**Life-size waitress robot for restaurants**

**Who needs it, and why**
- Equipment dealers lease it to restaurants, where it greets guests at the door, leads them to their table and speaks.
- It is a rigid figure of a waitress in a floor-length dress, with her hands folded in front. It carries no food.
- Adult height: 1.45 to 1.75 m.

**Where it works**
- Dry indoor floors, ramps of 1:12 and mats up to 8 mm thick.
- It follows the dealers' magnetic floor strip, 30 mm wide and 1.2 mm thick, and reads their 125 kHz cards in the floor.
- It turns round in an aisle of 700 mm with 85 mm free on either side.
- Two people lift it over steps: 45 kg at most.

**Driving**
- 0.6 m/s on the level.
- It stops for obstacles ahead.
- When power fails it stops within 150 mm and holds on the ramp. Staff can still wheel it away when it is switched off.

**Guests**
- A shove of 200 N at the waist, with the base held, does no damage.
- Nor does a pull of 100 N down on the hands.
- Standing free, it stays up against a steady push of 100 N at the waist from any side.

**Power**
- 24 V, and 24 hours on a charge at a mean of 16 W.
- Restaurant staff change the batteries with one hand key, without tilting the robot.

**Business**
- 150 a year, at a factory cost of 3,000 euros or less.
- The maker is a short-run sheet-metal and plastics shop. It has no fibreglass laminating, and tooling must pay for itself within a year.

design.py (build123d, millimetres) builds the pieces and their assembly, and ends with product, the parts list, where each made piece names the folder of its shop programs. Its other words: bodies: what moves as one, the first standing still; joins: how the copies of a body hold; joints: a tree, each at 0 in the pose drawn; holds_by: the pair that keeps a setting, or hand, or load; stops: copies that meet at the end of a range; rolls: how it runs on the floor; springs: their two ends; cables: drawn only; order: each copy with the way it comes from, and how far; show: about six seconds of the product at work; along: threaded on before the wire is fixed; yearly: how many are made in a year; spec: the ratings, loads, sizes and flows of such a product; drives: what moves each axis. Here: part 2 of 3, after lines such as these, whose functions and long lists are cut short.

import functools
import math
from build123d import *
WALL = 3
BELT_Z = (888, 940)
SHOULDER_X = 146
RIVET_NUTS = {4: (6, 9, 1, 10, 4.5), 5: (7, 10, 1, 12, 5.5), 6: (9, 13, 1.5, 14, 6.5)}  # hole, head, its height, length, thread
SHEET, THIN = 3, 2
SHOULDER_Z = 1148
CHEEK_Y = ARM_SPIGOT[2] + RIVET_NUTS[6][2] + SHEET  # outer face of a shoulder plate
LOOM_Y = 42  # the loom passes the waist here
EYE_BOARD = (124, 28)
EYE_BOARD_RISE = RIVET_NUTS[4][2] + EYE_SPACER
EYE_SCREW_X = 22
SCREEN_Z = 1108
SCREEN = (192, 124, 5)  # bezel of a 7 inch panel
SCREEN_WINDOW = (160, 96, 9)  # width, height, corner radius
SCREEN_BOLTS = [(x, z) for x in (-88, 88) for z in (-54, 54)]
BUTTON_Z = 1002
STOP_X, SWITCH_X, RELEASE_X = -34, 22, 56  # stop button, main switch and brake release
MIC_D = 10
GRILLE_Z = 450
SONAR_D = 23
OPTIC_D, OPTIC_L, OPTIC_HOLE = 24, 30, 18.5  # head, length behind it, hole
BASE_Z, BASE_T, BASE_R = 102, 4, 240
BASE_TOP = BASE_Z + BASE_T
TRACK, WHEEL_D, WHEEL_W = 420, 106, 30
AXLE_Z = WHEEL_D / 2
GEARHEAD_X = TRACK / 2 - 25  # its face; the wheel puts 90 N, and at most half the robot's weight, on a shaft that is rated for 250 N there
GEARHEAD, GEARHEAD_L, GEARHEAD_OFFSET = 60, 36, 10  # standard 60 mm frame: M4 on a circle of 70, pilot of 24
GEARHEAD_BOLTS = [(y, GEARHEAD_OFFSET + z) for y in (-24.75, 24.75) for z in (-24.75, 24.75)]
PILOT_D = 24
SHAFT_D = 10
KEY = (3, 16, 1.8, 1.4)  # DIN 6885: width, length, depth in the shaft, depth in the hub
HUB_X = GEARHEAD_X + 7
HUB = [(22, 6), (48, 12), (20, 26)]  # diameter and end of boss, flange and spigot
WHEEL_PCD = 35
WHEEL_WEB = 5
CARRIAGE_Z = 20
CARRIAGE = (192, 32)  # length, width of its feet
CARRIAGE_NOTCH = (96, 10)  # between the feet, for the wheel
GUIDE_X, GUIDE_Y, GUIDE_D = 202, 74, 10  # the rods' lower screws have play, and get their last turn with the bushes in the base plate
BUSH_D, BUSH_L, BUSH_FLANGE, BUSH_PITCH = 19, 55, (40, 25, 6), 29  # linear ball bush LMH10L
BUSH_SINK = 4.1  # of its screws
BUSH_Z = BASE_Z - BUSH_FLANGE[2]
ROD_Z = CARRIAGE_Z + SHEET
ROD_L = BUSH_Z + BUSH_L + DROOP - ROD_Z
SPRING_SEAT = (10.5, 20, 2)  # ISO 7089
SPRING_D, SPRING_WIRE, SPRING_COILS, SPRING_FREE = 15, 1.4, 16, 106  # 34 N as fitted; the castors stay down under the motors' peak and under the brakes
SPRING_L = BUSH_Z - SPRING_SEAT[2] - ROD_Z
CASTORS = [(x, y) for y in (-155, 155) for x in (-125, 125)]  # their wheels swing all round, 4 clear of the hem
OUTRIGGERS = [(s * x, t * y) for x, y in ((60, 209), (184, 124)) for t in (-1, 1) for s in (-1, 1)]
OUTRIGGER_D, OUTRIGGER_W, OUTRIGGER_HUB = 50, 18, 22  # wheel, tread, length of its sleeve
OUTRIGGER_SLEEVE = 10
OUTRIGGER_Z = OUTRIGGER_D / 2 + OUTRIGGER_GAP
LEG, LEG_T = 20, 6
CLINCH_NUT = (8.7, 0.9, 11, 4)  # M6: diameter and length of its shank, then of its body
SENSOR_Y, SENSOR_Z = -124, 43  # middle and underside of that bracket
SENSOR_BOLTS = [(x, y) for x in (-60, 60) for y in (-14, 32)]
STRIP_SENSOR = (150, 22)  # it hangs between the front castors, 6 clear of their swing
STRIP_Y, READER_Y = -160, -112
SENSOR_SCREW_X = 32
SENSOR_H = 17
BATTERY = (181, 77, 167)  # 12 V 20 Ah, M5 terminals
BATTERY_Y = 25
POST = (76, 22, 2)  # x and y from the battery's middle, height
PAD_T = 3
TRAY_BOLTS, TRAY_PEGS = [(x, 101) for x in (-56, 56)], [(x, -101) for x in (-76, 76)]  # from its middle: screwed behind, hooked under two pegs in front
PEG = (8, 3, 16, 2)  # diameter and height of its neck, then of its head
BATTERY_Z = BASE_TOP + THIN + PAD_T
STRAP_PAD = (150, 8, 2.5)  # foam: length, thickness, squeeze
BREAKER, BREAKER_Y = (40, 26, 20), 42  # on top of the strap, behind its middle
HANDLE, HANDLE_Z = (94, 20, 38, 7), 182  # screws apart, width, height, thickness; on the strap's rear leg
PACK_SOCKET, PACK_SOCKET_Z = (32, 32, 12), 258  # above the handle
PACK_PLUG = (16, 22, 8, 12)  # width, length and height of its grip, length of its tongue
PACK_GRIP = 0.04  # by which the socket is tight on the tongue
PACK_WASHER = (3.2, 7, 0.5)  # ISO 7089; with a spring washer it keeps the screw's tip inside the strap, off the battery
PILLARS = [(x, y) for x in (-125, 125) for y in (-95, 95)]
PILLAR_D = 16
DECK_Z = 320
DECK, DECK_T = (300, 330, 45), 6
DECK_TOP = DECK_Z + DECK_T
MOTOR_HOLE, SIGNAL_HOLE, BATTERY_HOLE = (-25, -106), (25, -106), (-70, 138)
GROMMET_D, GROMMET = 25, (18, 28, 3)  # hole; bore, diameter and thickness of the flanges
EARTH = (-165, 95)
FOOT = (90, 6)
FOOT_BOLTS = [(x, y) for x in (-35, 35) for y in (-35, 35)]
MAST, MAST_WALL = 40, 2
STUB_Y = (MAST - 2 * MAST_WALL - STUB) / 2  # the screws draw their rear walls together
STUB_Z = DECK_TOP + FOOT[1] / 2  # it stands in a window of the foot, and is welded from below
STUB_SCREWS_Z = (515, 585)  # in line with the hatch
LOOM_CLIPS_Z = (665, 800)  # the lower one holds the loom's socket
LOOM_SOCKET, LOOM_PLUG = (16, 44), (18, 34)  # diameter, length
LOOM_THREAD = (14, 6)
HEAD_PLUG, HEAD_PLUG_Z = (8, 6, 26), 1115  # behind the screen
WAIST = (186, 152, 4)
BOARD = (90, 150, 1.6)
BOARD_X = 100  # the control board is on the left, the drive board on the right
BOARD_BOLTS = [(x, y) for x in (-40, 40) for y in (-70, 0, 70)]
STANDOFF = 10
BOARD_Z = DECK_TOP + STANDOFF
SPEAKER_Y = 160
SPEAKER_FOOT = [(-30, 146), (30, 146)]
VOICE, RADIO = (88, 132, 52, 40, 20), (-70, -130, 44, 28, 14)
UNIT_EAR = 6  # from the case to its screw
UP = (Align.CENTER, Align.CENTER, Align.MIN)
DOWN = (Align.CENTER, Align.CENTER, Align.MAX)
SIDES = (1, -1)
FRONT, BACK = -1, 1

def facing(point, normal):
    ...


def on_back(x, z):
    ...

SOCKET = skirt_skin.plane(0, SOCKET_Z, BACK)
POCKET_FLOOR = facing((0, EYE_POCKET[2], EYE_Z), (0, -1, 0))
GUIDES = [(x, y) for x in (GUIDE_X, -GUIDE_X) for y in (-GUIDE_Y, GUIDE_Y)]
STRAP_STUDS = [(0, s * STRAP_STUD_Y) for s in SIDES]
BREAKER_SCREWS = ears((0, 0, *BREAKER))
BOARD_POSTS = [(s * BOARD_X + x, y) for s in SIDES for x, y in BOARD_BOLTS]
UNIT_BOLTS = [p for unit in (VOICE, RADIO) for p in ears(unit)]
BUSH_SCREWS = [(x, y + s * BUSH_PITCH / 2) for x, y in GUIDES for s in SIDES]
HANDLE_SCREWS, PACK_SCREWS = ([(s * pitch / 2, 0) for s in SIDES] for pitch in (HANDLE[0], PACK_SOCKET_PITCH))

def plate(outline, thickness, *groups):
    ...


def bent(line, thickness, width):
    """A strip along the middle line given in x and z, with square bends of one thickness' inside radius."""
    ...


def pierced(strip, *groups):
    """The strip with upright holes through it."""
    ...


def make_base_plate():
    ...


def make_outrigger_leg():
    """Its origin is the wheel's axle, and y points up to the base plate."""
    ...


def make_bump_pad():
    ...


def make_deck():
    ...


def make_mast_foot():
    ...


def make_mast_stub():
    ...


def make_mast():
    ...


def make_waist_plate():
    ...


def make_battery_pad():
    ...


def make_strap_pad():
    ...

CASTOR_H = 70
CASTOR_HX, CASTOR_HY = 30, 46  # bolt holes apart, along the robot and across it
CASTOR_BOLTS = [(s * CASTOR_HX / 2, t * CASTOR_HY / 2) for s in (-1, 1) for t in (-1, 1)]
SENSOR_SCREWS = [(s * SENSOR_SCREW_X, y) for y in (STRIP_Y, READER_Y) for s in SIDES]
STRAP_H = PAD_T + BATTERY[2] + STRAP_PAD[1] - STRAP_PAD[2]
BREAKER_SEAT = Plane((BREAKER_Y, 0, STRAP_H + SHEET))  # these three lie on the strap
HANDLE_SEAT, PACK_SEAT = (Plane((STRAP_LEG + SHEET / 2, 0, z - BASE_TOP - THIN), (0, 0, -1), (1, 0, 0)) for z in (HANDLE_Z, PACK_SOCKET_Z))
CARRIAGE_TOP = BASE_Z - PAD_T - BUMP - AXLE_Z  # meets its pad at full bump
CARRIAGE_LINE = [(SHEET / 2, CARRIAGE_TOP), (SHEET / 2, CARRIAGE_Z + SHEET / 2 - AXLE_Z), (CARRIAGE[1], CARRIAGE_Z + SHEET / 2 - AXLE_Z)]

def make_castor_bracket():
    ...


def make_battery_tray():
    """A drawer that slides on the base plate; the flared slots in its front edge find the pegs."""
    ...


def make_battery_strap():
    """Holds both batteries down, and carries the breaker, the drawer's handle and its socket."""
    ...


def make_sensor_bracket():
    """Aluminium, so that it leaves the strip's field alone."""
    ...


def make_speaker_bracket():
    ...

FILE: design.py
def make_carriage():
    """Carries one motor and wheel; its origin is where the axle meets the gearhead's face. A driver reaches the bushes' screws through the holes beside each rod."""
    foot, end = CARRIAGE_Z - AXLE_Z, CARRIAGE[0] / 2
    with BuildPart() as carriage:
        add(pierced(bent(CARRIAGE_LINE, SHEET, CARRIAGE[0]), (6.6, [(x - GEARHEAD_X, y) for x, y in GUIDES + BUSH_SCREWS if x > 0])))
        with BuildSketch(Plane.YZ):
            Circle(PILOT_D / 2 + 0.25)
            with Locations(*GEARHEAD_BOLTS):
                Circle(2.25)
            Polygon((end, foot + 20), (end, CARRIAGE_TOP), (GEARHEAD / 2 + 6, CARRIAGE_TOP), align=None)
            Polygon((-end, foot + 20), (-GEARHEAD / 2 - 6, CARRIAGE_TOP), (-end, CARRIAGE_TOP), align=None)
        extrude(amount=SHEET, mode=Mode.SUBTRACT)
        with BuildSketch(Plane.YZ):  # room for the wheel
            with Locations((0, foot)):
                RectangleRounded(CARRIAGE_NOTCH[0], 2 * CARRIAGE_NOTCH[1], 3)
        extrude(amount=CARRIAGE[1], mode=Mode.SUBTRACT)
    return carriage.part


# ---------------------------------------------------------------- machined pieces
TAP_DEPTH = {6: 16, 8: 20}


def tapped_bar(d, length, thread):
    """A bar that is tapped at both ends."""
    core = {6: 5, 8: 6.8}[thread] / 2
    with BuildPart() as bar:
        Cylinder(d / 2, length, align=UP)
        chamfer(bar.edges().filter_by(GeomType.CIRCLE), 0.5)
        with Locations(Pos(), Pos(0, 0, length) * Rot(180, 0, 0)):
            Cylinder(thread / 2, TAP_DEPTH[thread], align=UP, mode=Mode.SUBTRACT)
            Cylinder(core, TAP_DEPTH[thread] + 4, align=UP, mode=Mode.SUBTRACT)
    return bar.part


def make_pillar():
    return tapped_bar(PILLAR_D, DECK_Z - BASE_TOP, 8)


def make_guide_rod():
    return tapped_bar(GUIDE_D, ROD_L, 6)


def make_tray_peg():
    neck, high, head, thick = PEG
    with BuildPart() as peg:
        with Locations((0, 0, high)):
            Cylinder(head / 2, thick, align=UP)
        chamfer(peg.edges().group_by(Axis.Z)[0], 1)
        Cylinder(neck / 2, high, align=UP)
        Hole(2.25)
    return peg.part


def make_spring():
    with BuildPart() as spring:
        Cylinder(SPRING_D / 2, SPRING_L, align=UP)
        Cylinder(SPRING_D / 2 - SPRING_WIRE, SPRING_L, align=UP, mode=Mode.SUBTRACT)
    return spring.part


def make_hub():
    with BuildPart() as hub:
        for (_, start), (d, end) in zip([(0, 0), *HUB], HUB):
            with Locations((0, 0, start)):
                Cylinder(d / 2, end - start, align=UP)
        chamfer(hub.edges().group_by(Axis.Z)[0] + hub.edges().group_by(Axis.Z)[-1], 0.5)
        Hole(SHAFT_D / 2)
        Box(SHAFT_D / 2 + KEY[3], KEY[0], HUB[-1][1], align=(Align.MIN, Align.CENTER, Align.MIN), mode=Mode.SUBTRACT)
        with PolarLocations(WHEEL_PCD / 2, 4, 45):
            Hole(2.5)  # M5
    return hub.part


# ---------------------------------------------------------------- circuit boards, bare
def make_board():
    """The drive board and the control board have one outline."""
    return plate(RectangleRounded(*BOARD[:2], 3), BOARD[2], (3.2, BOARD_BOLTS))


def make_drive_board():
    return make_board()


def make_control_board():
    return make_board()


def make_eye_board():
    return plate(RectangleRounded(*EYE_BOARD, 3), BOARD[2], (4.3, [(s * EYE_SCREW_X, 0) for s in SIDES]))


# ---------------------------------------------------------------- bought units
MOTOR_L, BRAKE, ENCODER = 68, (46, 25), (38, 16)  # the motor's length; diameter and length of what sits on its tail
SHAFT_L = HUB_X + HUB[-1][1] - 1 - GEARHEAD_X
KEY_AT = 21


def make_gear_motor():
    """Gearhead, motor, spring-applied brake and encoder; the shaft leaves the face z = 0 at the origin."""
    with BuildPart() as motor:
        with BuildSketch():
            with Locations((0, GEARHEAD_OFFSET)):
                RectangleRounded(GEARHEAD, GEARHEAD, 4)
        extrude(amount=-GEARHEAD_L)
        with Locations((0, GEARHEAD_OFFSET, -GEARHEAD_L)):
            Cylinder(GEARHEAD / 2 - 1, MOTOR_L, align=DOWN)
            Cylinder(BRAKE[0] / 2, MOTOR_L + BRAKE[1], align=DOWN)
            Cylinder(ENCODER[0] / 2, MOTOR_L + BRAKE[1] + ENCODER[1], align=DOWN)
        fillet(motor.edges().filter_by(GeomType.CIRCLE).group_by(Axis.Z)[0], 2)
        Cylinder(PILOT_D / 2 - 0.02, SHEET + 3, align=UP)
        Cylinder(6.05, 2 * GEARHEAD_L - 20, mode=Mode.SUBTRACT)
        with Locations(*GEARHEAD_BOLTS):
            Cylinder(2, 12, align=DOWN, mode=Mode.SUBTRACT)
    return motor.part


def make_gear_motor_shaft():
    with BuildPart() as shaft:
        with Locations((0, 0, HUB_X - GEARHEAD_X)):
            Cylinder(6, 32, align=DOWN)
        Cylinder(SHAFT_D / 2 - 0.01, SHAFT_L, align=UP)
        chamfer(shaft.edges().group_by(Axis.Z)[-1], 0.5)
        with BuildSketch(Plane.YZ.offset(SHAFT_D / 2 - KEY[2])):
            with Locations((0, KEY_AT)):
                SlotOverall(KEY[1], KEY[0], rotation=90)
        extrude(amount=KEY[0], mode=Mode.SUBTRACT)
        with Locations((0, 0, SHAFT_L)):
            Hole(2, 12)
    return shaft.part


def make_key():
    with BuildPart() as key:
        with BuildSketch():
            SlotOverall(KEY[1], KEY[0])
        extrude(amount=KEY[0])
    return key.part


def make_wheel_rim():
    """Its web seats on the hub's flange at z = 0."""
    back = TRACK / 2 - WHEEL_W / 2 - HUB_X - HUB[1][1]
    with BuildPart() as rim:
        with Locations((0, 0, back)):
            Cylinder(WHEEL_D / 2 - 11, WHEEL_W, align=UP)
            Cylinder(WHEEL_D / 2 - 14, WHEEL_W, align=UP, mode=Mode.SUBTRACT)
        Cylinder(WHEEL_D / 2 - 13, WHEEL_WEB, align=UP)
        Hole(HUB[2][0] / 2 + 0.05)
        with PolarLocations(WHEEL_PCD / 2, 4, 45):
            Hole(2.75)
        with PolarLocations(31, 8):
            Hole(5)
    return rim.part


def make_tyre():
    with BuildPart() as tyre:
        Cylinder(WHEEL_D / 2, WHEEL_W)
        fillet(tyre.edges().filter_by(GeomType.CIRCLE), 5)
        Hole(WHEEL_D / 2 - 11)
    return tyre.part


def make_outrigger_wheel():
    with BuildPart() as wheel:
        Cylinder(OUTRIGGER_D / 2, OUTRIGGER_W)
        fillet(wheel.edges().filter_by(GeomType.CIRCLE), 3)
        with Locations(*((0, 0, s * OUTRIGGER_W / 2) for s in SIDES)):  # the centre lies in from the tread
            Cylinder(OUTRIGGER_D / 2 - 7, 3, mode=Mode.SUBTRACT)
        Hole(OUTRIGGER_SLEEVE / 2 + 0.05)
    return wheel.part


def make_outrigger_sleeve():
    """The bearings' inner rings with their spacers, which the screw clamps to the leg."""
    with BuildPart() as sleeve:
        Cylinder(OUTRIGGER_SLEEVE / 2, OUTRIGGER_HUB)
        Hole(3.1)
    return sleeve.part


def make_guide_bush():
    """The seat of its flange is z = 0."""
    length, width, thick = BUSH_FLANGE
    with BuildPart() as bush:
        Cylinder(BUSH_D / 2, BUSH_L - thick, align=UP)
        chamfer(bush.edges().group_by(Axis.Z)[-1], 0.5)
        with BuildSketch():
            Circle(length / 2)
            Rectangle(width, length, mode=Mode.INTERSECT)
        extrude(amount=-thick)
        Hole(GUIDE_D / 2 + 0.02)
        with Locations(*(Pos(0, s * BUSH_PITCH / 2, -thick) * Rot(180, 0, 0) for s in SIDES)):
            CounterBoreHole(2.25, 3.75, BUSH_SINK)
    return bush.part


def make_battery():
    with BuildPart() as battery:
        Box(*BATTERY, align=UP)
        fillet(battery.edges().filter_by(Axis.Z), 3)
        with Locations(*((s * POST[0], POST[1], BATTERY[2]) for s in SIDES)):
            Cylinder(6, POST[2], align=UP)
            Cylinder(2.5, 20, mode=Mode.SUBTRACT)
    return battery.part


# hole, diameter and thickness of the ring; from the screw to the sleeve; the sleeve's length; the barrel's and the sleeve's diameter
RING_TERMINALS = {3: (3.2, 5.7, 0.75, 5, 10, 3.3, 4.3), 5: (5.3, 9.5, 0.8, 7.3, 10.5, 4, 4.9)}


def make_ring_terminal(d):
    hole, outside, thick, reach, _, barrel, _ = RING_TERMINALS[d]
    with BuildPart() as terminal:
        with BuildSketch():
            Circle(outside / 2)
            with Locations((reach / 2 - 0.1, 0)):
                Rectangle(reach - 0.2, 0.85 * barrel)  # the neck, which runs into the barrel
            Circle(hole / 2, mode=Mode.SUBTRACT)
        extrude(amount=thick)
        with BuildSketch(Plane.YZ.offset(reach - 0.8)):
            with Locations((0, barrel / 2)):
                Circle(barrel / 2)
                Circle(barrel / 2 - thick, mode=Mode.SUBTRACT)
        extrude(amount=4.8)
    return terminal.part


def make_terminal_sleeve(d):
    reach, length, barrel, outside = RING_TERMINALS[d][3:]
    with BuildPart() as sleeve:
        with BuildSketch(Plane.YZ.offset(reach)):
            with Locations((0, barrel / 2)):
                Circle(outside / 2)
                Circle(barrel / 2 + 0.03, mode=Mode.SUBTRACT)
        extrude(amount=length)
        fillet(sleeve.edges().filter_by(GeomType.CIRCLE).group_by(Axis.X)[-1].sort_by(SortBy.RADIUS)[-1], 0.2)
    return sleeve.part


def make_terminal_boot():
    """Grips the post, and hoods screw and ring terminal; the post's top is z = 0."""
    with BuildPart() as boot:
        for radius, high, tail, mode in ((7.5, 11, (20, 8, 8), Mode.ADD), (5.8, 9.5, (20, 5.2, 6.6), Mode.SUBTRACT)):
            with Locations((0, 0, -POST[2])):
                Cylinder(radius, high, align=UP, mode=mode)
                Box(*tail, align=(Align.MIN, Align.CENTER, Align.MIN), mode=mode)
        fillet(boot.edges().group_by(Axis.Z)[-1], 1.5)
    return boot.part


def make_drawer_handle():
    pitch, width, high, thick = HANDLE
    with BuildPart() as handle:
        with BuildSketch(Plane.XZ):
            RectangleRounded(pitch - 12, 2 * high, 2 * thick)
            Rectangle(pitch + 16, 2 * thick)
            RectangleRounded(pitch - 12 - 2 * thick, 2 * (high - thick), thick, mode=Mode.SUBTRACT)
            split(bisect_by=Plane.XZ, keep=Keep.BOTTOM)
        extrude(amount=width / 2, both=True)
        with Locations(*HANDLE_SCREWS):
            Hole(2.75)
    return handle.part


def make_battery_plug(under=0):
    """Drawn as it sits in the socket."""
    width, length, high, tongue = PACK_PLUG
    with BuildPart() as plug:
        with Locations((0, (PACK_SOCKET[1] + length - tongue) / 2, PACK_SOCKET[2] / 2)):
            Box(width - under, length + tongue, high - under)
        chamfer(plug.edges().filter_by(Axis.Y).group_by(Axis.X)[0], 2.5)  # its key
    return plug.part


def make_battery_socket():
    with BuildPart() as socket:
        Box(*PACK_SOCKET, align=UP)
        fillet(socket.edges().filter_by(Axis.Z), 2)
        add(make_battery_plug(PACK_GRIP), mode=Mode.SUBTRACT)
        with Locations(*PACK_SCREWS):
            Hole(1.7)
    return socket.part


def make_loom_socket():
    """The plug's ring screws up against z = 0."""
    with BuildPart() as socket:
        Cylinder(LOOM_SOCKET[0] / 2, LOOM_SOCKET[1], align=UP)
        Cylinder(LOOM_THREAD[0] / 2, LOOM_THREAD[1], align=DOWN)
        chamfer(socket.edges().group_by(Axis.Z)[0], 0.5)
    return socket.part


def make_loom_plug():
    with BuildPart() as plug:
        Cylinder(LOOM_PLUG[0] / 2, LOOM_PLUG[1], align=DOWN)
        chamfer(plug.edges().filter_by(GeomType.CIRCLE), 0.5)
        Hole(LOOM_THREAD[0] / 2, LOOM_THREAD[1] + 2)
    return plug.part


def make_head_plug():
    """Both halves, latched."""
    with BuildPart() as plug:
        Box(*HEAD_PLUG, align=UP)
        with Locations((0, HEAD_PLUG[1] / 2, HEAD_PLUG[2] / 2)):
            Box(3, 4, 12)
    return plug.part


def floor_sensor(width, length):
    """A potted case that hangs from z = 0 by two M4 screws."""
    with BuildPart() as sensor:
        Box(width, length, SENSOR_H, align=DOWN)
        fillet(sensor.edges().filter_by(Axis.Z), 4)
        with GridLocations(2 * SENSOR_SCREW_X, 0, 2, 1):
            Cylinder(2, 10, align=DOWN, mode=Mode.SUBTRACT)
    return sensor.part


def make_strip_sensor():
    return floor_sensor(*STRIP_SENSOR)


def make_card_reader():
    return floor_sensor(84, 60)


def cased_unit(length, width, height):
    with BuildPart() as unit:
        Box(length, width, height, align=UP)
        fillet(unit.edges().group_by(Axis.Z)[-1], 2)
        with BuildSketch():
            RectangleRounded(length + 2 * UNIT_EAR + 10, 14, 4)
            with GridLocations(length + 2 * UNIT_EAR, 0, 2, 1):
                Circle(1.7, mode=Mode.SUBTRACT)
        extrude(amount=2)
    return unit.part


def make_voice_module():
    return cased_unit(*VOICE[2:])


def make_radio():
    with BuildPart() as radio:
        add(cased_unit(*RADIO[2:]))
        with Locations((-14, 0, 0)):
            Cylinder(4, 90, align=UP)  # aerial
        fillet(radio.edges().group_by(Axis.Z)[-1], 2)
    return radio.part


def make_breaker():
    with BuildPart() as breaker:
        add(cased_unit(*BREAKER))
        with Locations(Plane.YZ.shift_origin((0, -8, BREAKER[2] / 2))):
            Cylinder(3, BREAKER[0] / 2 + 6, align=UP)  # reset button, toward the door
    return breaker.part


def make_sonar():
    with BuildPart() as sonar:
        Cylinder(SONAR_D / 2, 2.5, align=UP)
        fillet(sonar.edges().group_by(Axis.Z)[-1], 1.5)
        Cylinder(10, 24, align=DOWN)  # M20 x 1
        with BuildSketch(Plane.XY.offset(2.5)):  # the seam round the diaphragm
            Circle(8)
            Circle(7.3, mode=Mode.SUBTRACT)
        extrude(amount=-0.6, mode=Mode.SUBTRACT)
    return sonar.part


def make_sonar_nut():
    with BuildPart() as nut:
        with BuildSketch():
            RegularPolygon(12, 6, major_radius=False)
            Circle(10, mode=Mode.SUBTRACT)
        extrude(amount=-4)
    return nut.part


def make_optical_sensor():
    with BuildPart() as sensor:
        Cylinder(OPTIC_D / 2, 2.5, align=UP)
        fillet(sensor.edges().group_by(Axis.Z)[-1], 1)
        Cylinder(9, OPTIC_L, align=DOWN)  # M18 x 1
        with Locations((0, 0, 2.5)):  # its window lies sunk
            Hole(6, 0.5)
    return sensor.part


def make_optical_nut():
    with BuildPart() as nut:
        with BuildSketch():
            RegularPolygon(12, 6, major_radius=False)
            Circle(9, mode=Mode.SUBTRACT)
        extrude(amount=-4)
    return nut.part


def make_screen_case():
    with BuildPart() as case:
        with BuildSketch():
            RectangleRounded(*SCREEN[:2], 8)
        extrude(amount=SCREEN[2])
        fillet(case.edges().group_by(Axis.Z)[-1], 1.5)
        with BuildSketch():
            RectangleRounded(SCREEN_WINDOW[0] - 2, SCREEN_WINDOW[1] - 2, SCREEN_WINDOW[2])
        extrude(amount=-22)
        with Locations((0, 0, SCREEN[2])):
            Box(155, 87, 3, mode=Mode.SUBTRACT)
        with Locations(*SCREEN_BOLTS):
            Hole(2.25)
    return case.part


def make_screen_glass():
    with BuildPart() as glass:
        with Locations((0, 0, SCREEN[2] - 1.5)):
            Box(155, 87, 1.1, align=UP)
    return glass.part


def make_microphone():
    with BuildPart() as microphone:
        Cylinder(MIC_D / 2 + 0.15, 8, align=DOWN)
        with Locations((0, 0, -WALL - 0.5)):  # the boot's lip springs out behind the wall
            Cone(MIC_D / 2, MIC_D / 2 + 0.8, 2, align=DOWN)
        Cylinder(MIC_D / 2 + 1.5, 1.5, align=UP)
        with Locations((0, 0, 1.5)):
            Hole(1.5, 1.5)
    return microphone.part


def make_grommet(panel):
    with BuildPart() as grommet:
        Cylinder(GROMMET_D / 2, panel, align=UP)
        with Locations((0, 0, -GROMMET[2]), (0, 0, panel)):
            Cylinder(GROMMET[1] / 2, GROMMET[2], align=UP)
        Hole(GROMMET[0] / 2)
    return grommet.part


# ---------------------------------------------------------------- standard parts
PITCH = {3: 0.5, 4: 0.7, 5: 0.8, 6: 1, 8: 1.25}
CAP_HEADS = {3: (5.5, 3, 2.5), 4: (7, 4, 3), 5: (8.5, 5, 4), 6: (10, 6, 5), 8: (13, 8, 6)}  # ISO 4762: diameter, height, key
BUTTON_HEADS = {3: (5.7, 1.65, 2), 4: (7.6, 2.2, 2.5), 5: (9.5, 2.75, 3), 6: (10.5, 3.3, 4)}  # ISO 7380
SPRING_WASHERS = {3: (6.2, 0.8, 1.3), 5: (9.2, 1.2, 1.8)}  # DIN 127 B, pressed flat: diameter, thickness, width


@functools.cache
def make_screw(d, length, button=False):
    head, high, key = (BUTTON_HEADS if button else CAP_HEADS)[d]
    with BuildPart() as screw:
        Cylinder(head / 2, high, align=UP)
        fillet(screw.edges().group_by(Axis.Z)[-1], 0.8 * high if button else 0.1 * d)
        Cylinder(d / 2, length, align=DOWN)
        chamfer(screw.edges().group_by(Axis.Z)[0], 0.1 * d)
        with BuildSketch(Plane.XY.offset(high)):
            RegularPolygon(key / 2, 6, major_radius=False)
        extrude(amount=-0.55 * high, mode=Mode.SUBTRACT)
    return screw.part


def make_thumb_screw():
    """DIN 464, M5 x 10."""
    with BuildPart() as screw:
        with Locations((0, 0, 11.5)):
            Cylinder(10, 4, align=DOWN)
        chamfer(screw.edges().filter_by(GeomType.CIRCLE), 0.4)
        Cylinder(5, 8, align=UP)
        Cylinder(2.5, 10, align=DOWN)
        chamfer(screw.edges().group_by(Axis.Z)[0], 0.5)
    return screw.part


def make_clinch_nut():
    shank, sunk, body, high = CLINCH_NUT
    with BuildPart() as nut:
        Cylinder(shank / 2, sunk, align=DOWN)
        Cylinder(body / 2, high, align=UP)
        Hole(3)
    return nut.part


def make_clinch_stud():
    with BuildPart() as stud:
        Cylinder(2.5, 12, align=UP)
        chamfer(stud.edges().group_by(Axis.Z)[-1], 0.6)
    return stud.part


def make_lock_nut():
    with BuildPart() as nut:
        Cylinder(4.6, 4.7, align=UP)
        chamfer(nut.edges().filter_by(GeomType.CIRCLE), 0.5)
        with BuildSketch():
            RegularPolygon(4, 6, major_radius=False)
        extrude(amount=4.7, mode=Mode.INTERSECT)
        Cylinder(3.75, 6.2, align=UP)
        chamfer(nut.edges().group_by(Axis.Z)[-1], 0.55)
        Hole(2.5)
    return nut.part


def make_spring_washer(d):
    outside, thick, width = SPRING_WASHERS[d]
    with BuildPart() as washer:
        add(make_ring(outside - 2 * width, outside, thick))
        with Locations(Location((outside / 2, 0, thick / 2), (30, 0, 0))):  # the slanting split
            Box(outside / 2, 0.12 * width + 0.1, 4 * thick, mode=Mode.SUBTRACT)
    return washer.part


@functools.cache
def make_ring(bore, outside, height):
    """A washer or a spacer."""
    with BuildPart() as part:
        Cylinder(outside / 2, height, align=UP)
        Hole(bore / 2)
    return part.part


@functools.cache
def make_rivet_nut(d):
    hole, head, high, length, thread = RIVET_NUTS[d]
    with BuildPart() as nut:
        Cylinder(head / 2, high, align=UP)
        Cylinder(hole / 2, length, align=DOWN)
        Hole(d / 2)
        with Locations((0, 0, high)):
            Hole(0.6 * d, high + length - thread)
    return nut.part


def make_standoff(d, length):
    flats, stud, undercut = CAP_HEADS[d][0], 6, 1.5 * PITCH[d]
    with BuildPart() as standoff:
        Cylinder(0.59 * flats, length, align=UP)
        chamfer(standoff.edges().filter_by(GeomType.CIRCLE), 0.08 * flats)
        with BuildSketch():
            RegularPolygon(flats / 2, 6, major_radius=False, rotation=30)
        extrude(amount=length, mode=Mode.INTERSECT)
        with Locations((0, 0, length)):
            Hole(d / 2, stud)
        Cylinder(d / 2 - 0.65 * PITCH[d], undercut, align=DOWN)
        with Locations((0, 0, -undercut)):
            Cylinder(d / 2, stud - undercut, align=DOWN)
        chamfer(standoff.edges().group_by(Axis.Z)[0], 0.6 * PITCH[d])
    return standoff.part


# ---------------------------------------------------------------- swivel castor, as sold
CASTOR_D = 50  # wheel diameter
CASTOR_W = 20  # tread width
CASTOR_PL = 42  # plate, along the robot
CASTOR_PW = 58  # plate, across it
CASTOR_PT = 2  # plate thickness
CASTOR_HOLE = 6.2  # bolt hole
CASTOR_OFF = 18  # axle behind the swivel axis
CASTOR_HUB = 25  # hub length, between the fork's legs
CASTOR_AXLE = 6  # axle bolt
CASTOR_T = 2  # fork sheet thickness
CASTOR_RACE = 40  # diameter of the swivel bearing
CASTOR_RH = 8  # height of the swivel bearing


def make_castor_plate():
    with BuildPart() as plate:
        with Locations((0, 0, -CASTOR_PT / 2)):
            Box(CASTOR_PL, CASTOR_PW, CASTOR_PT)
        fillet(plate.edges().filter_by(Axis.Z), 2.5 * CASTOR_PT)
        with GridLocations(CASTOR_HX, CASTOR_HY, 2, 2):
            Hole(CASTOR_HOLE / 2)
        with Locations((0, 0, -CASTOR_PT)):  # upper ball race
            Cone(0.36 * CASTOR_RACE, 0.46 * CASTOR_RACE, 0.45 * CASTOR_RH, rotation=(180, 0, 0), align=(Align.CENTER, Align.CENTER, Align.MIN))
        floor = CASTOR_PT + CASTOR_RH + CASTOR_T
        with Locations((0, 0, -floor / 2 - 0.2)):  # king pin, riveted under the fork
            Cylinder(CASTOR_AXLE / 2 + 1, floor + 0.4 - CASTOR_PT)
        with Locations((0, 0, -floor - 0.2)):
            Cone(0.8 * CASTOR_AXLE + 1, 0.6 * CASTOR_AXLE, 0.3 * CASTOR_AXLE, rotation=(180, 0, 0), align=(Align.CENTER, Align.CENTER, Align.MIN))
        Cylinder(0.8 * CASTOR_AXLE, CASTOR_PT, mode=Mode.SUBTRACT)  # the pin's head lies sunk in the plate
    return plate.part


def make_castor_fork():
    top, axle = -CASTOR_PT - CASTOR_RH, CASTOR_D / 2 - CASTOR_H
    with BuildPart() as fork:
        with BuildSketch(Plane.YZ):  # bent sheet: a crown and two legs
            with Locations((0, top - CASTOR_H)):
                RectangleRounded(CASTOR_HUB + 2 * CASTOR_T, 2 * CASTOR_H, 2.5 * CASTOR_T)
                RectangleRounded(CASTOR_HUB, 2 * CASTOR_H - 2 * CASTOR_T, 1.5 * CASTOR_T, mode=Mode.SUBTRACT)
        extrude(amount=2 * CASTOR_D, both=True)
        with BuildSketch(Plane.XZ):  # outline from the side
            with Locations((-CASTOR_OFF, axle)):
                Circle(1.3 * CASTOR_AXLE)
            with Locations((0, top - CASTOR_RH / 2)):
                Rectangle(CASTOR_RACE, CASTOR_RH)
            make_hull()
        extrude(amount=CASTOR_D, both=True, mode=Mode.INTERSECT)
        with Locations((0, 0, top)):  # lower ball race
            Cone(CASTOR_RACE / 2, 0.46 * CASTOR_RACE, 0.5 * CASTOR_RH, align=(Align.CENTER, Align.CENTER, Align.MIN))
        with Locations((0, 0, top)):
            Cylinder(CASTOR_AXLE / 2 + 1.1, 3 * CASTOR_RH, mode=Mode.SUBTRACT)
        with Locations(Location((-CASTOR_OFF, 0, axle), (90, 0, 0))):
            Cylinder(CASTOR_AXLE / 2, CASTOR_HUB + 2 * CASTOR_T + 1.6 * CASTOR_AXLE)
        for side in (-1, 1):  # bolt head and nut
            with BuildSketch(Plane((-CASTOR_OFF, side * (CASTOR_HUB / 2 + CASTOR_T), axle), (1, 0, 0), (0, side, 0))):
                RegularPolygon(0.8 * CASTOR_AXLE, 6, major_radius=False)
            extrude(amount=0.65 * CASTOR_AXLE)
    return fork.part


def make_castor_wheel():
    with BuildPart() as wheel:
        with Locations(Location((-CASTOR_OFF, 0, CASTOR_D / 2 - CASTOR_H), (90, 0, 0))):
            Cylinder(CASTOR_D / 2, CASTOR_W)
        fillet(wheel.edges().filter_by(GeomType.CIRCLE), 0.16 * CASTOR_W)
        for side in (-1, 1):
            with Locations(Location((-CASTOR_OFF, side * CASTOR_W / 2, CASTOR_D / 2 - CASTOR_H), (90, 0, 0))):
                Cylinder(0.38 * CASTOR_D, 0.06 * CASTOR_W, mode=Mode.SUBTRACT)  # the rim lies in from the tread
                Cylinder(0.33 * CASTOR_D, 0.6 * CASTOR_W, mode=Mode.SUBTRACT)
        with Locations(Location((-CASTOR_OFF, 0, CASTOR_D / 2 - CASTOR_H), (90, 0, 0))):
            Cylinder(0.9 * CASTOR_AXLE + 2, CASTOR_HUB - 0.4)
            Cylinder(CASTOR_AXLE / 2 + 0.1, 2 * CASTOR_HUB, mode=Mode.SUBTRACT)
    return wheel.part


# ---------------------------------------------------------------- emergency stop button, as sold
STOP_D = 22  # threaded body in the hole
STOP_COLLAR = 29.5  # collar diameter
STOP_COLLAR_H = 11  # collar height
STOP_HEAD = 40  # mushroom head diameter
STOP_HEAD_H = 19  # head height
STOP_RISE = 39  # head's top above the panel, without a key
STOP_TRAVEL = 5  # travel to the latch
STOP_PANEL = 2  # panel thickness that it is drawn for
STOP_MAX_PANEL = 5  # thickest panel
STOP_NUT = 29  # fixing ring diameter
STOP_NUT_H = 6  # fixing ring height
STOP_DEEP = 47  # depth behind the panel's front, without solder tabs
STOP_BLOCK_W = 10  # width of one contact block
STOP_BLOCK_L = 38  # length of the contact blocks
STOP_BLOCKS = 1  # contact blocks side by side
STOP_SCREW = 5.5  # head of a terminal screw, turned from behind


def make_stop_body():
    with BuildPart() as body:
        Cylinder(STOP_COLLAR / 2, STOP_COLLAR_H, align=(Align.CENTER, Align.CENTER, Align.MIN))
        fillet(body.edges().group_by(Axis.Z)[-1], 1.2)
        Cylinder(STOP_D / 2, STOP_MAX_PANEL + STOP_NUT_H + 2, rotation=(180, 0, 0), align=(Align.CENTER, Align.CENTER, Align.MIN))
        with Locations((0, 0, STOP_COLLAR_H)):
            Cylinder(0.41 * STOP_D + 0.15, 2 * STOP_TRAVEL + 2, mode=Mode.SUBTRACT)  # the head's stem slides here
    return body.part


def make_stop_head():
    with BuildPart() as head:
        with Locations((0, 0, STOP_RISE - STOP_HEAD_H / 2)):
            Cylinder(STOP_HEAD / 2, STOP_HEAD_H)
        fillet(head.edges().group_by(Axis.Z)[-1], 0.5 * STOP_HEAD_H)
        fillet(head.edges().group_by(Axis.Z)[0], 1.5)
        with Locations((0, 0, STOP_COLLAR_H - 0.8)):
            Cylinder(0.41 * STOP_D, STOP_RISE - STOP_COLLAR_H - 2, align=(Align.CENTER, Align.CENTER, Align.MIN))
        with BuildSketch(Plane.XY.offset(STOP_RISE)):  # arrows that show the way to turn
            for a in (0, 120, 240):
                SlotArc(CenterArc((0, 0), 0.19 * STOP_HEAD, a, 60), 0.035 * STOP_HEAD)
                with Locations(Location((0.19 * STOP_HEAD * math.cos(math.radians(a)), 0.19 * STOP_HEAD * math.sin(math.radians(a)), 0), (0, 0, a + 30))):
                    RegularPolygon(0.07 * STOP_HEAD, 3)
        extrude(amount=-0.7, mode=Mode.SUBTRACT)
    return head.part


def make_stop_nut():
    with BuildPart() as nut:
        with Locations((0, 0, -STOP_PANEL - STOP_NUT_H / 2)):
            Cylinder(STOP_NUT / 2, STOP_NUT_H)
            with PolarLocations(STOP_NUT / 2, 12):
                Cylinder(0.05 * STOP_NUT, STOP_NUT_H, mode=Mode.SUBTRACT)
            Cylinder(STOP_D / 2, STOP_NUT_H, mode=Mode.SUBTRACT)
    return nut.part


def make_stop_contacts():
    top = -STOP_MAX_PANEL - STOP_NUT_H - 2
    with BuildPart() as contacts:
        with Locations((0, 0, top - 3)):
            Box(STOP_COLLAR, STOP_COLLAR, 6)  # coupling on the body's end
        fillet(contacts.edges().filter_by(Axis.Z), 2)
        with Locations((0, 0, (top - 6 - STOP_DEEP) / 2)):
            with GridLocations(STOP_BLOCK_W, 0, STOP_BLOCKS, 1):
                Box(STOP_BLOCK_W - 0.3, STOP_BLOCK_L, STOP_DEEP + top - 6)
        with GridLocations(STOP_BLOCK_W, STOP_BLOCK_L, STOP_BLOCKS, 2):
            with Locations((0, 0, 8 - STOP_DEEP)):
                Box(4.5, 12, 4.5, mode=Mode.SUBTRACT)  # the wire goes in at the block's end
        with GridLocations(STOP_BLOCK_W, STOP_BLOCK_L - 10, STOP_BLOCKS, 2):
            with Locations((0, 0, -STOP_DEEP)):
                Cylinder(STOP_SCREW / 2 + 0.5, 6, mode=Mode.SUBTRACT)
            with Locations((0, 0, 2.2 - STOP_DEEP)):
                Cylinder(STOP_SCREW / 2, 2.4)  # terminal screw, sunk
            with Locations((0, 0, 1 - STOP_DEEP)):
                Box(STOP_SCREW, 1, 1.6, mode=Mode.SUBTRACT)
    return contacts.part


# ---------------------------------------------------------------- main switch and brake release, as sold
SWITCH_BARREL = 22  # barrel thread, major diameter
SWITCH_HEAD = 25  # head diameter
SWITCH_HEAD_H = 2.2  # head height

SWITCH_BUTTON = 17  # button diameter
SWITCH_RAISE = 0.3  # how far the button stands above the head
SWITCH_TRAVEL = 3  # button travel
SWITCH_THREAD_L = 16  # threaded length behind the panel's front
SWITCH_DEPTH = 30  # depth behind the panel's front, without the tabs
SWITCH_TABS = [[-5.5, 0], [0, 0], [5.5, 0], [0, -5.5], [0, 5.5]]  # tabs' places, x and y
RELEASE_TABS = SWITCH_TABS[:3]  # it has no lamp
SWITCH_TAB_L = 7  # tab length
SWITCH_NUT = 25  # nut across flats
SWITCH_PANEL = 2  # panel thickness for which the nut is drawn
SWITCH_RING = [19.4]  # diameter of the light ring, on lit sizes


def button_body(tabs, rings):
    with BuildPart() as body:
        with Locations((0, 0, SWITCH_HEAD_H / 2)):
            Cylinder(SWITCH_HEAD / 2, SWITCH_HEAD_H)
        chamfer(body.edges().sort_by(Axis.Z)[-1], 0.8)
        with Locations((0, 0, -SWITCH_THREAD_L / 2)):
            Cylinder(SWITCH_BARREL / 2, SWITCH_THREAD_L)
        with Locations((0, 0, -SWITCH_DEPTH / 2)):
            Cylinder(SWITCH_BARREL / 2 - 1, SWITCH_DEPTH)  # plastic switch block
        with Locations(*[(x, y, -SWITCH_DEPTH - SWITCH_TAB_L / 2) for x, y in tabs]):
            Box(0.5, 2.2 if SWITCH_BARREL < 14 else 2.8, SWITCH_TAB_L)
        with Locations(*[Location((x, y, -SWITCH_DEPTH - SWITCH_TAB_L + 2), (0, 90, 0)) for x, y in tabs]):
            Cylinder(0.6, 1, mode=Mode.SUBTRACT)
        for ring in rings:  # light ring round the button
            with Locations((0, 0, SWITCH_HEAD_H)):
                Cylinder(ring / 2, 0.5, mode=Mode.SUBTRACT)
        with Locations((0, 0, SWITCH_HEAD_H - 2.6 - SWITCH_TRAVEL)):
            Cylinder(SWITCH_BUTTON / 2 + 0.1, 9, align=(Align.CENTER, Align.CENTER, Align.MIN), mode=Mode.SUBTRACT)
    return body.part


def make_switch_body():
    return button_body(SWITCH_TABS, SWITCH_RING)


def make_release_body():
    return button_body(RELEASE_TABS, [])


def make_switch_button():
    with BuildPart() as button:
        with Locations((0, 0, SWITCH_HEAD_H - 2.5)):
            Cylinder(SWITCH_BUTTON / 2, 2.5 + SWITCH_RAISE, align=(Align.CENTER, Align.CENTER, Align.MIN))
        fillet(button.edges().sort_by(Axis.Z)[-1], 0.25)
    return button.part


def make_switch_nut():
    with BuildPart() as nut:
        with BuildSketch(Plane.XY.offset(-SWITCH_PANEL)):
            RegularPolygon(SWITCH_NUT / 2, 6, major_radius=False)
            Circle(SWITCH_BARREL / 2 + 0.04, mode=Mode.SUBTRACT)
        extrude(amount=-3)
    return nut.part


# ---------------------------------------------------------------- charging socket, as sold
GX_RING = 3  # pins on the circle
GX_MID = 0  # pins in the middle, 0 or 1
GX_PC = 7.6  # pins' circle
GX_PIND = 2  # pin diameter
GX_THREAD = 16  # thread, pitch 1 mm
GX_FRONT = 11.5  # from the panel's back to the front end
GX_FLANGE = 19  # flange diameter
GX_FT = 2.5  # flange thickness
GX_REAR = 16  # diameter behind the flange
GX_BACK = 7.5  # from the panel's back to the insert's end
GX_CUP = 4.5  # length of the solder cups
GX_L = 23.5  # length overall
GX_INSIDE = 13.2  # bore for the plug
GX_NUT = 18  # nut across flats
GX_NUTT = 2  # nut thickness
GX_PANEL = 2  # panel thickness for which the nut is drawn


def make_socket_shell():
    with BuildPart() as shell:
        with BuildSketch(Plane.XY.offset(-GX_BACK)):
            Circle(GX_REAR / 2)
        extrude(amount=GX_BACK)
        with BuildSketch(Plane.XY.offset(-GX_FT)):
            Circle(GX_FLANGE / 2)
        extrude(amount=GX_FT)
        with BuildSketch():
            Circle(GX_THREAD / 2)
        extrude(amount=GX_FRONT)
        chamfer(shell.faces().sort_by(Axis.Z)[-1].edges(), 0.4)
        Cylinder(GX_INSIDE / 2, 3 * GX_L, mode=Mode.SUBTRACT)
        with Locations((0, GX_INSIDE / 2, 0)):  # the slot for the plug's key
            Box(2.2, 1.2, GX_FRONT + 1, align=(Align.CENTER, Align.CENTER, Align.MIN), mode=Mode.SUBTRACT)
    return shell.part


def make_socket_insert():
    with BuildPart() as insert:
        with Locations((0, 0, -GX_BACK)):
            Cylinder(GX_INSIDE / 2 - 0.03, GX_BACK + 1, align=(Align.CENTER, Align.CENTER, Align.MIN))
        with PolarLocations(GX_PC / 2, GX_RING, start_angle=90 + 180 / GX_RING):
            Cylinder(GX_PIND / 2 + 0.03, 3 * GX_L, mode=Mode.SUBTRACT)
        if GX_MID:
            Cylinder(GX_PIND / 2 + 0.03, 3 * GX_L, mode=Mode.SUBTRACT)
    return insert.part


def make_socket_pins():
    with BuildPart() as pins:
        with BuildSketch(Plane.XY.offset(-GX_BACK - GX_CUP)) as ends:
            with PolarLocations(GX_PC / 2, GX_RING, start_angle=90 + 180 / GX_RING):
                Circle(GX_PIND / 2)
            if GX_MID:
                Circle(GX_PIND / 2)
        extrude(amount=GX_L - 2)
        chamfer(pins.faces().group_by(Axis.Z)[-1].edges(), 0.2 * GX_PIND)
        with BuildSketch(Plane.XY.offset(-GX_BACK - GX_CUP)):  # hollow ends for the solder
            with PolarLocations(GX_PC / 2, GX_RING, start_angle=90 + 180 / GX_RING):
                Circle(0.32 * GX_PIND)
            if GX_MID:
                Circle(0.32 * GX_PIND)
        extrude(amount=GX_CUP - 0.5, mode=Mode.SUBTRACT)
    return pins.part


def make_socket_nut():
    with BuildPart() as nut:
        with BuildSketch(Plane.XY.offset(GX_PANEL)):
            RegularPolygon(GX_NUT / 2, 6, major_radius=False)
            Circle(GX_THREAD / 2 + 0.04, mode=Mode.SUBTRACT)
        extrude(amount=GX_NUTT)
    return nut.part


# ---------------------------------------------------------------- loudspeaker, as sold
SPEAKER_W = 78  # frame's width, both ways
SPEAKER_DEEP = 34  # depth behind the flange
SPEAKER_CUT = 73  # cut-out
SPEAKER_PITCH = 63  # between the screw holes, both ways
SPEAKER_HOLE = 4  # screw hole
SPEAKER_TRAY = 20  # basket depth
SPEAKER_MAG = 50  # magnet diameter
SPEAKER_MAG_T = 8  # magnet thickness
SPEAKER_MAG_ID = 22  # magnet's hole
SPEAKER_PLATE = 3  # thickness of each steel plate at the magnet


def make_speaker_frame():
    a, b = SPEAKER_CUT / 2 - 1.5, min(SPEAKER_MAG / 2 + 3, SPEAKER_CUT / 2 - 2)
    with BuildPart() as frame:
        with BuildSketch(Plane.XZ):  # 0.8 mm sheet, pressed to a bowl
            with BuildLine():
                Polyline((0, -SPEAKER_TRAY), (b, -SPEAKER_TRAY), (a + 0.9, 0), (a + 0.9, 0.8), (a, 0.8), (b - 0.9, -SPEAKER_TRAY + 0.8), (0, -SPEAKER_TRAY + 0.8), close=True)
            make_face()
        revolve(axis=Axis.Z)
        with PolarLocations((a + b) / 2, 4):
            with Locations((0, 0, -SPEAKER_TRAY * 0.48)):
                Box(12, SPEAKER_CUT * 0.42, SPEAKER_TRAY * 0.5, mode=Mode.SUBTRACT)  # windows behind the cone
        with BuildSketch():
            with BuildSketch(mode=Mode.PRIVATE) as rounds:
                Circle(SPEAKER_W / 2)
                with GridLocations(SPEAKER_PITCH, SPEAKER_PITCH, 2, 2):
                    Circle(SPEAKER_HOLE)
            make_hull(rounds.sketch.edges())
            Circle(a, mode=Mode.SUBTRACT)
            with GridLocations(SPEAKER_PITCH, SPEAKER_PITCH, 2, 2):
                Circle(SPEAKER_HOLE / 2, mode=Mode.SUBTRACT)
        extrude(amount=0.8)
        with Locations((0, 0, -SPEAKER_TRAY), (0, 0, -SPEAKER_TRAY - SPEAKER_PLATE - SPEAKER_MAG_T)):
            Cylinder(SPEAKER_MAG / 2 - 1, SPEAKER_PLATE, align=(Align.CENTER, Align.CENTER, Align.MAX))
        with Locations((0, 0, -SPEAKER_TRAY)):
            Cylinder(SPEAKER_MAG_ID / 2 - 2, SPEAKER_DEEP - SPEAKER_TRAY, align=(Align.CENTER, Align.CENTER, Align.MAX))  # the pole
    return frame.part


def make_speaker_magnet():
    with BuildPart() as magnet:
        with Locations((0, 0, -SPEAKER_TRAY - SPEAKER_PLATE)):
            Cylinder(SPEAKER_MAG / 2, SPEAKER_MAG_T, align=(Align.CENTER, Align.CENTER, Align.MAX))
            Cylinder(SPEAKER_MAG_ID / 2, SPEAKER_MAG_T, align=(Align.CENTER, Align.CENTER, Align.MAX), mode=Mode.SUBTRACT)
        chamfer(magnet.edges().filter_by(GeomType.CIRCLE), 0.5)
    return magnet.part


def make_speaker_cone():
    a, c, low, roll = SPEAKER_CUT / 2 - 1.5, SPEAKER_MAG_ID / 2 - 1.4, -SPEAKER_TRAY + 2.5, 0.08 * SPEAKER_W
    with BuildPart() as cone:
        with BuildSketch(Plane.XZ):  # edge, half-round roll, cone and dust cap: one curve drawn twice, 0.4 mm apart
            with BuildLine():
                for z in (0.8, 1.2):
                    Line((a + 1.5, z), (a - 0.5, z))
                    ThreePointArc((a - 0.5, z), (a - 0.5 - roll / 2, z + 0.35 * roll), (a - 0.5 - roll, z))
                    Line((a - 0.5 - roll, z), (c, low + z))
                    ThreePointArc((c, low + z), (c / 2, low + z + 0.26 * c), (0, low + z + 0.35 * c))
                Line((a + 1.5, 0.8), (a + 1.5, 1.2))
                Line((0, low + 0.35 * c + 0.8), (0, low + 0.35 * c + 1.2))
            make_face()
        revolve(axis=Axis.Z)
        with BuildSketch(Plane.XY.offset(0.8)):  # the card ring that holds the edge down
            Circle(SPEAKER_W / 2 - 0.5)
            Circle(a + 0.5, mode=Mode.SUBTRACT)
            with GridLocations(SPEAKER_PITCH, SPEAKER_PITCH, 2, 2):
                Circle(SPEAKER_HOLE, mode=Mode.SUBTRACT)
        extrude(amount=1.2)
    return cone.part


def make_speaker_terminals():
    inner = SPEAKER_MAG / 2 - 0.9
    long = min(SPEAKER_CUT / 2 - 0.8, SPEAKER_MAG / 2 + 8) - inner  # so that the tags pass the cut-out
    with BuildPart() as terminals:
        with Locations((0, -inner, -SPEAKER_TRAY)):
            Box(10, 2.8, 1, align=(Align.CENTER, Align.MAX, Align.MAX))  # fibre board under the bowl's floor
        with Locations((-3, -inner, -SPEAKER_TRAY - 1), (3, -inner, -SPEAKER_TRAY - 1)):
            Box(2.4, long, 0.5, align=(Align.CENTER, Align.MAX, Align.MAX))
    return terminals.part


# ---------------------------------------------------------------- P-clip, as sold
CLIP_D = 16  # diameter of the bundle that it holds
CLIP_W = 12  # width of the band
CLIP_T = 1.4  # thickness of the band
CLIP_BEND = 1  # inner radius of the upper leg's bend
CLIP_HOLE = 5.3  # screw hole
CLIP_HX = 16  # from the bundle's axis to the screw
CLIP_END = 22  # from the bundle's axis to the legs' end


def make_loom_clip():
    r, b = CLIP_D / 2 + CLIP_T / 2, CLIP_BEND + CLIP_T / 2  # to the middle of the band: the loop, the upper leg's bend
    zl, zu = r + CLIP_T / 2, 1.5 * CLIP_T + 0.2
    fall = math.asin((zl - zu - b) / (r + b))
    xb = (r + b) * math.cos(fall)
    deg = math.degrees(fall)
    with BuildPart() as band:
        with BuildLine(Plane.XZ) as path:
            Line((CLIP_END, CLIP_T / 2), (0, CLIP_T / 2))
            CenterArc((0, zl), r, -90, -270 - deg)
            CenterArc((xb, zu + b), b, 180 - deg, 90 + deg)
            Line((xb, zu), (CLIP_END, zu))
        with BuildSketch(Plane(origin=(CLIP_END, 0, CLIP_T / 2), x_dir=(0, 1, 0), z_dir=(-1, 0, 0))):
            Rectangle(CLIP_W, CLIP_T)
        sweep(path=path.line)
        with Locations((CLIP_HX, 0)):
            Cylinder(CLIP_HOLE / 2, 10, mode=Mode.SUBTRACT)
        fillet(band.edges().filter_by(Axis.Z).group_by(Axis.X)[-1], 0.4 * CLIP_W)  # the legs' rounded ends
    return band.part


# ---------------------------------------------------------------- places
FLIP = Rot(180, 0, 0)
SIDE_TURNS = [Rot(0, 0, 0), Rot(0, 0, 180)]  # left, right
CASTOR_PLACES = [Pos(x, y, CASTOR_H) * Rot(0, 0, -90) for x, y in CASTORS]
OUTRIGGER_PLACES = [Pos(x, y, OUTRIGGER_Z) * SIDE_TURNS[x < 0] * Plane.YZ.location for x, y in OUTRIGGERS]  # z points out along the axle, and y up
DRAWER = Pos(0, BATTERY_Y, BASE_TOP)
STRAP_PLACE = DRAWER * Pos(0, 0, THIN) * Rot(0, 0, 90)
BREAKER_PLACE, HANDLE_PLACE, PACK_PLACE = (STRAP_PLACE * seat.location for seat in (BREAKER_SEAT, HANDLE_SEAT, PACK_SEAT))
BATTERY_PLACES = [Pos(0, BATTERY_Y, BATTERY_Z) * turn * Pos(0, BATTERY[1] / 2, 0) for turn in SIDE_TURNS]
POST_Z = BATTERY_Z + BATTERY[2] + POST[2]
POST_Y = BATTERY[1] / 2 + POST[1]
POSTS = [(x, BATTERY_Y + y) for x in (POST[0], -POST[0]) for y in (-POST_Y, POST_Y)]  # minus, plus, and the two of the link
TERMINALS = [Pos(x, y, POST_Z) * Rot(0, 0, a) for (x, y), a in zip(POSTS, (90, 90, 90, 0))]
EARTH_POST = BOARD_POSTS[len(BOARD_BOLTS) + 2]  # the drive board's plated hole
BOARD_SCREWS = [p for p in BOARD_POSTS if p != EARTH_POST]
EARTH_PLACES = [Pos(*EARTH_POST, BOARD_Z + BOARD[2]) * Rot(0, 0, 180), Pos(*EARTH, BASE_TOP + SPRING_WASHERS[3][1]) * Rot(0, 0, -90)]
MAST_FACES = [Plane((0, MAST / 2, z), (1, 0, 0), (0, 1, 0)).location for z in LOOM_CLIPS_Z]
CLIP_PLACES = [p * Pos(-CLIP_HX, 0, RIVET_NUTS[5][2]) for p in MAST_FACES]
LOOM = (-CLIP_HX, MAST / 2 + RIVET_NUTS[5][2] + CLIP_T + CLIP_D / 2)
LOOM_JOINT_Z = LOOM_CLIPS_Z[0] - LOOM_SOCKET[1] / 2
HEAD_PLUG_XY = (-2, LOOM_Y + 6)
SHOULDER_PLACES = [Plane((s * SHOULDER_X, t * CHEEK_Y, SHOULDER_Z), (s, 0, 0), (0, t, 0)).location for s in SIDES for t in (BACK, FRONT)]
SPEAKER = Plane((0, SPEAKER_Y + SHEET, GRILLE_Z), (-1, 0, 0), (0, 1, 0)).location
SCREEN_PLACE = on_back(0, SCREEN_Z).offset(RIVET_NUTS[4][2]).location
STOP_PLACE, SWITCH_PLACE, RELEASE_PLACE = (on_back(x, BUTTON_Z).location for x in (STOP_X, SWITCH_X, RELEASE_X))
SOCKET_GRIP = WALL + 0.25  # its flange bears on the hollow side of the skirt
SOCKET_PLACE = SOCKET.offset(-SOCKET_GRIP).location
EYE_BOARD_PLACE = POCKET_FLOOR.offset(EYE_BOARD_RISE).location
EYE_NUTS = [POCKET_FLOOR.location * Pos(s * EYE_SCREW_X, 0) for s in SIDES]


def at(places, z, turn=Rot()):
    return [Pos(x, y, z) * turn for x, y in places]


def on_axle(x, places=((0, 0),)):
    """For the left drive, then the right: z points out along the axle and y up."""
    return [turn * Plane((x, 0, AXLE_Z), (0, 1, 0), (1, 0, 0)).location * Pos(p) for turn in SIDE_TURNS for p in places]


def copies(shape, places):
    return [place * shape for place in places]


if __name__ == "__main__":
    assembly = Compound(children=[
        Pos(0, 0, BASE_Z) * make_base_plate(),  # Base plate-1
        *copies(make_castor_bracket(), CASTOR_PLACES),  # Castor bracket
        *copies(make_clinch_nut(), [p * Pos(x, y, SHEET) for p in CASTOR_PLACES for x, y in CASTOR_BOLTS]),  # Castor nut
        *copies(make_castor_plate(), CASTOR_PLACES),  # Castor plate
        *copies(make_castor_fork(), CASTOR_PLACES),  # Castor fork
        *copies(make_castor_wheel(), CASTOR_PLACES),  # Castor wheel
        *copies(make_screw(6, 10, True), [p * Pos(x, y, -CASTOR_PT) * FLIP for p in CASTOR_PLACES for x, y in CASTOR_BOLTS]),  # Castor screw
        *copies(make_outrigger_leg(), [p * Pos(0, 0, -OUTRIGGER_HUB / 2 - LEG_T) for p in OUTRIGGER_PLACES]),  # Outrigger leg
        *copies(make_outrigger_wheel(), OUTRIGGER_PLACES),  # Outrigger wheel
        *copies(make_outrigger_sleeve(), OUTRIGGER_PLACES),  # Outrigger sleeve
        *copies(make_screw(6, 30, True), [p * Pos(0, 0, OUTRIGGER_HUB / 2) for p in OUTRIGGER_PLACES]),  # Outrigger screw
        *copies(make_bump_pad(), [turn * Pos(GEARHEAD_X, 0, BASE_Z - PAD_T) for turn in SIDE_TURNS]),  # Bump pad
        *copies(make_guide_bush(), at(GUIDES, BASE_Z)),  # Guide bush
        *copies(make_screw(4, 8), at(BUSH_SCREWS, BUSH_Z + BUSH_SINK, FLIP)),  # Bush screw
        *copies(make_carriage(), [turn * Pos(GEARHEAD_X, 0, AXLE_Z) for turn in SIDE_TURNS]),  # Carriage
        *copies(make_gear_motor(), on_axle(GEARHEAD_X)),  # Gear motor
        *copies(make_gear_motor_shaft(), on_axle(GEARHEAD_X)),  # Gear motor shaft
        *copies(make_key(), [p * Plane((SHAFT_D / 2 - KEY[2], 0, KEY_AT), (0, 0, 1), (1, 0, 0)).location for p in on_axle(GEARHEAD_X)]),  # Key
        *copies(make_screw(4, 12), on_axle(GEARHEAD_X + SHEET, GEARHEAD_BOLTS)),  # Motor screw
        *copies(make_hub(), on_axle(HUB_X)),  # Hub
        *copies(make_ring(4.3, 16, 1.2), on_axle(HUB_X + HUB[2][1])),  # Hub washer
        *copies(make_screw(4, 12), on_axle(HUB_X + HUB[2][1] + 1.2)),  # Hub screw
        *copies(make_wheel_rim(), on_axle(HUB_X + HUB[1][1])),  # Wheel rim
        *copies(make_tyre(), on_axle(TRACK / 2)),  # Tyre
        *copies(make_screw(5, 10), on_axle(HUB_X + HUB[1][1] + WHEEL_WEB, [p.position for p in PolarLocations(WHEEL_PCD / 2, 4, 45)])),  # Wheel screw
        *copies(make_guide_rod(), at(GUIDES, ROD_Z)),  # Guide rod
        *copies(make_spring(), at(GUIDES, ROD_Z)),  # Spring
        *copies(make_ring(*SPRING_SEAT), at(GUIDES, ROD_Z + SPRING_L)),  # Spring seat
        *copies(make_ring(6.4, 18, 1.6), at(GUIDES, ROD_Z + ROD_L)),  # Stop washer
        *copies(make_screw(6, 12, True), at(GUIDES, CARRIAGE_Z, FLIP) + at(GUIDES, ROD_Z + ROD_L + 1.6)),  # Rod screw
        Pos(0, SENSOR_Y, SENSOR_Z) * make_sensor_bracket(),  # Sensor bracket-1
        *copies(make_screw(4, 6, True), at([(x, SENSOR_Y + y) for x, y in SENSOR_BOLTS], BASE_Z - THIN, FLIP)),  # Sensor bracket screw
        Pos(0, STRIP_Y, SENSOR_Z) * make_strip_sensor(),  # Strip sensor-1
        Pos(0, READER_Y, SENSOR_Z) * make_card_reader(),  # Card reader-1
        *copies(make_screw(4, 10, True), at(SENSOR_SCREWS, SENSOR_Z + THIN)),  # Sensor screw
        *copies(make_tray_peg(), [DRAWER * p for p in at(TRAY_PEGS, 0)]),  # Tray peg
        *copies(make_screw(4, 10, True), [DRAWER * p for p in at(TRAY_PEGS, PEG[1] + PEG[3])]),  # Peg screw
        DRAWER * make_battery_tray(),  # Battery tray-1
        *copies(make_thumb_screw(), [DRAWER * p for p in at(TRAY_BOLTS, THIN)]),  # Tray screw
        *copies(make_clinch_stud(), [DRAWER * p for p in at(STRAP_STUDS, 0)]),  # Strap stud
        DRAWER * Pos(0, 0, THIN) * make_battery_pad(),  # Battery pad-1
        *copies(make_battery(), BATTERY_PLACES),  # Battery
        DRAWER * Pos(0, 0, THIN + STRAP_H - STRAP_PAD[1]) * make_strap_pad(),  # Strap pad-1
        STRAP_PLACE * make_battery_strap(),  # Battery strap-1
        *copies(make_lock_nut(), [DRAWER * p for p in at(STRAP_STUDS, THIN + SHEET)]),  # Strap nut
        BREAKER_PLACE * make_breaker(),  # Breaker-1
        *copies(make_screw(3, 5, True), [BREAKER_PLACE * p for p in at(BREAKER_SCREWS, 2)]),  # Breaker screw
        HANDLE_PLACE * make_drawer_handle(),  # Drawer handle-1
        *copies(make_screw(5, 10), [HANDLE_PLACE * p for p in at(HANDLE_SCREWS, HANDLE[3])]),  # Handle screw
        PACK_PLACE * make_battery_socket(),  # Battery socket-1
        PACK_PLACE * make_battery_plug(),  # Battery plug-1
        *copies(make_ring(*PACK_WASHER), [PACK_PLACE * p for p in at(PACK_SCREWS, PACK_SOCKET[2])]),  # Battery socket washer
        *copies(make_spring_washer(3), [PACK_PLACE * p for p in at(PACK_SCREWS, PACK_SOCKET[2] + PACK_WASHER[2])]),  # Battery socket spring washer
        *copies(make_screw(3, 16), [PACK_PLACE * p for p in at(PACK_SCREWS, PACK_SOCKET[2] + PACK_WASHER[2] + SPRING_WASHERS[3][1])]),  # Battery socket screw
        *copies(make_ring_terminal(5), TERMINALS),  # Ring terminal
        *copies(make_terminal_sleeve(5), TERMINALS),  # Terminal sleeve
        *copies(make_spring_washer(5), at(POSTS, POST_Z + RING_TERMINALS[5][2])),  # Terminal washer
        *copies(make_screw(5, 10), at(POSTS, POST_Z + RING_TERMINALS[5][2] + SPRING_WASHERS[5][1])),  # Terminal screw
        *copies(make_terminal_boot(), TERMINALS),  # Terminal boot
        *copies(make_pillar(), at(PILLARS, BASE_TOP)),  # Pillar
        *copies(make_screw(8, 16), at(PILLARS, BASE_Z, FLIP) + at(PILLARS, DECK_TOP)),  # Pillar screw
        Pos(0, 0, DECK_Z) * make_deck(),  # Deck-1
        *copies(make_grommet(BASE_T), at([MOTOR_HOLE, SIGNAL_HOLE], BASE_Z) + at([(0, LOOM_Y)], BELT_Z[0] - WAIST[2])),  # Base grommet
        *copies(make_grommet(DECK_T), at([MOTOR_HOLE, SIGNAL_HOLE, BATTERY_HOLE], DECK_Z)),  # Grommet
        Pos(0, 0, DECK_TOP) * make_mast_foot(),  # Mast foot-1
        Pos(0, STUB_Y, STUB_Z) * make_mast_stub(),  # Mast stub-1
        *copies(make_screw(6, 10, True), [facing((0, MAST / 2, z), (0, 1, 0)).location for z in STUB_SCREWS_Z]),  # Stub screw
        Pos(0, 0, DECK_TOP + FOOT[1]) * make_mast(),  # Mast-1
        Pos(0, 0, BELT_Z[0] - WAIST[2]) * make_waist_plate(),  # Waist plate-1
        *copies(make_screw(6, 12), at(FOOT_BOLTS, DECK_Z, FLIP)),  # Mast screw
        *copies(make_rivet_nut(5), MAST_FACES),  # Mast rivet nut
        *copies(make_loom_clip(), CLIP_PLACES),  # Loom clip
        *copies(make_screw(5, 16, True), [p * Pos(CLIP_HX, 0, 2 * CLIP_T + 0.2) for p in CLIP_PLACES]),  # Clip screw
        Pos(*LOOM, LOOM_JOINT_Z) * make_loom_socket(),  # Loom socket-1
        Pos(*LOOM, LOOM_JOINT_Z) * make_loom_plug(),  # Loom plug-1
        Pos(*HEAD_PLUG_XY, HEAD_PLUG_Z) * make_head_plug(),  # Head plug-1
        *copies(make_standoff(3, STANDOFF), at(BOARD_POSTS, DECK_TOP)),  # Standoff
        Pos(BOARD_X, 0, BOARD_Z) * make_control_board(),  # Control board-1
        Pos(-BOARD_X, 0, BOARD_Z) * make_drive_board(),  # Drive board-1
        *copies(make_screw(3, 6, True), at(BOARD_SCREWS, BOARD_Z + BOARD[2])),  # Board screw
        *copies(make_ring_terminal(3), EARTH_PLACES),  # Earth terminal
        *copies(make_terminal_sleeve(3), EARTH_PLACES),  # Earth sleeve
        Pos(*EARTH, BASE_TOP) * make_spring_washer(3),  # Earth washer-1
        *copies(make_screw(3, 6, True), [p * Pos(0, 0, RING_TERMINALS[3][2]) for p in EARTH_PLACES]),  # Earth screw
        Pos(*VOICE[:2], DECK_TOP) * make_voice_module(),  # Voice module-1
        Pos(*RADIO[:2], DECK_TOP) * make_radio(),  # Radio-1
        *copies(make_screw(3, 8, True), at(UNIT_BOLTS, DECK_TOP + 2)),  # Unit screw
        Pos(0, SPEAKER_Y, DECK_TOP) * Rot(0, 0, 90) * make_speaker_bracket(),  # Speaker bracket-1
        *copies(make_screw(4, 10, True), at(SPEAKER_FOOT, DECK_TOP + SHEET)),  # Speaker bracket screw
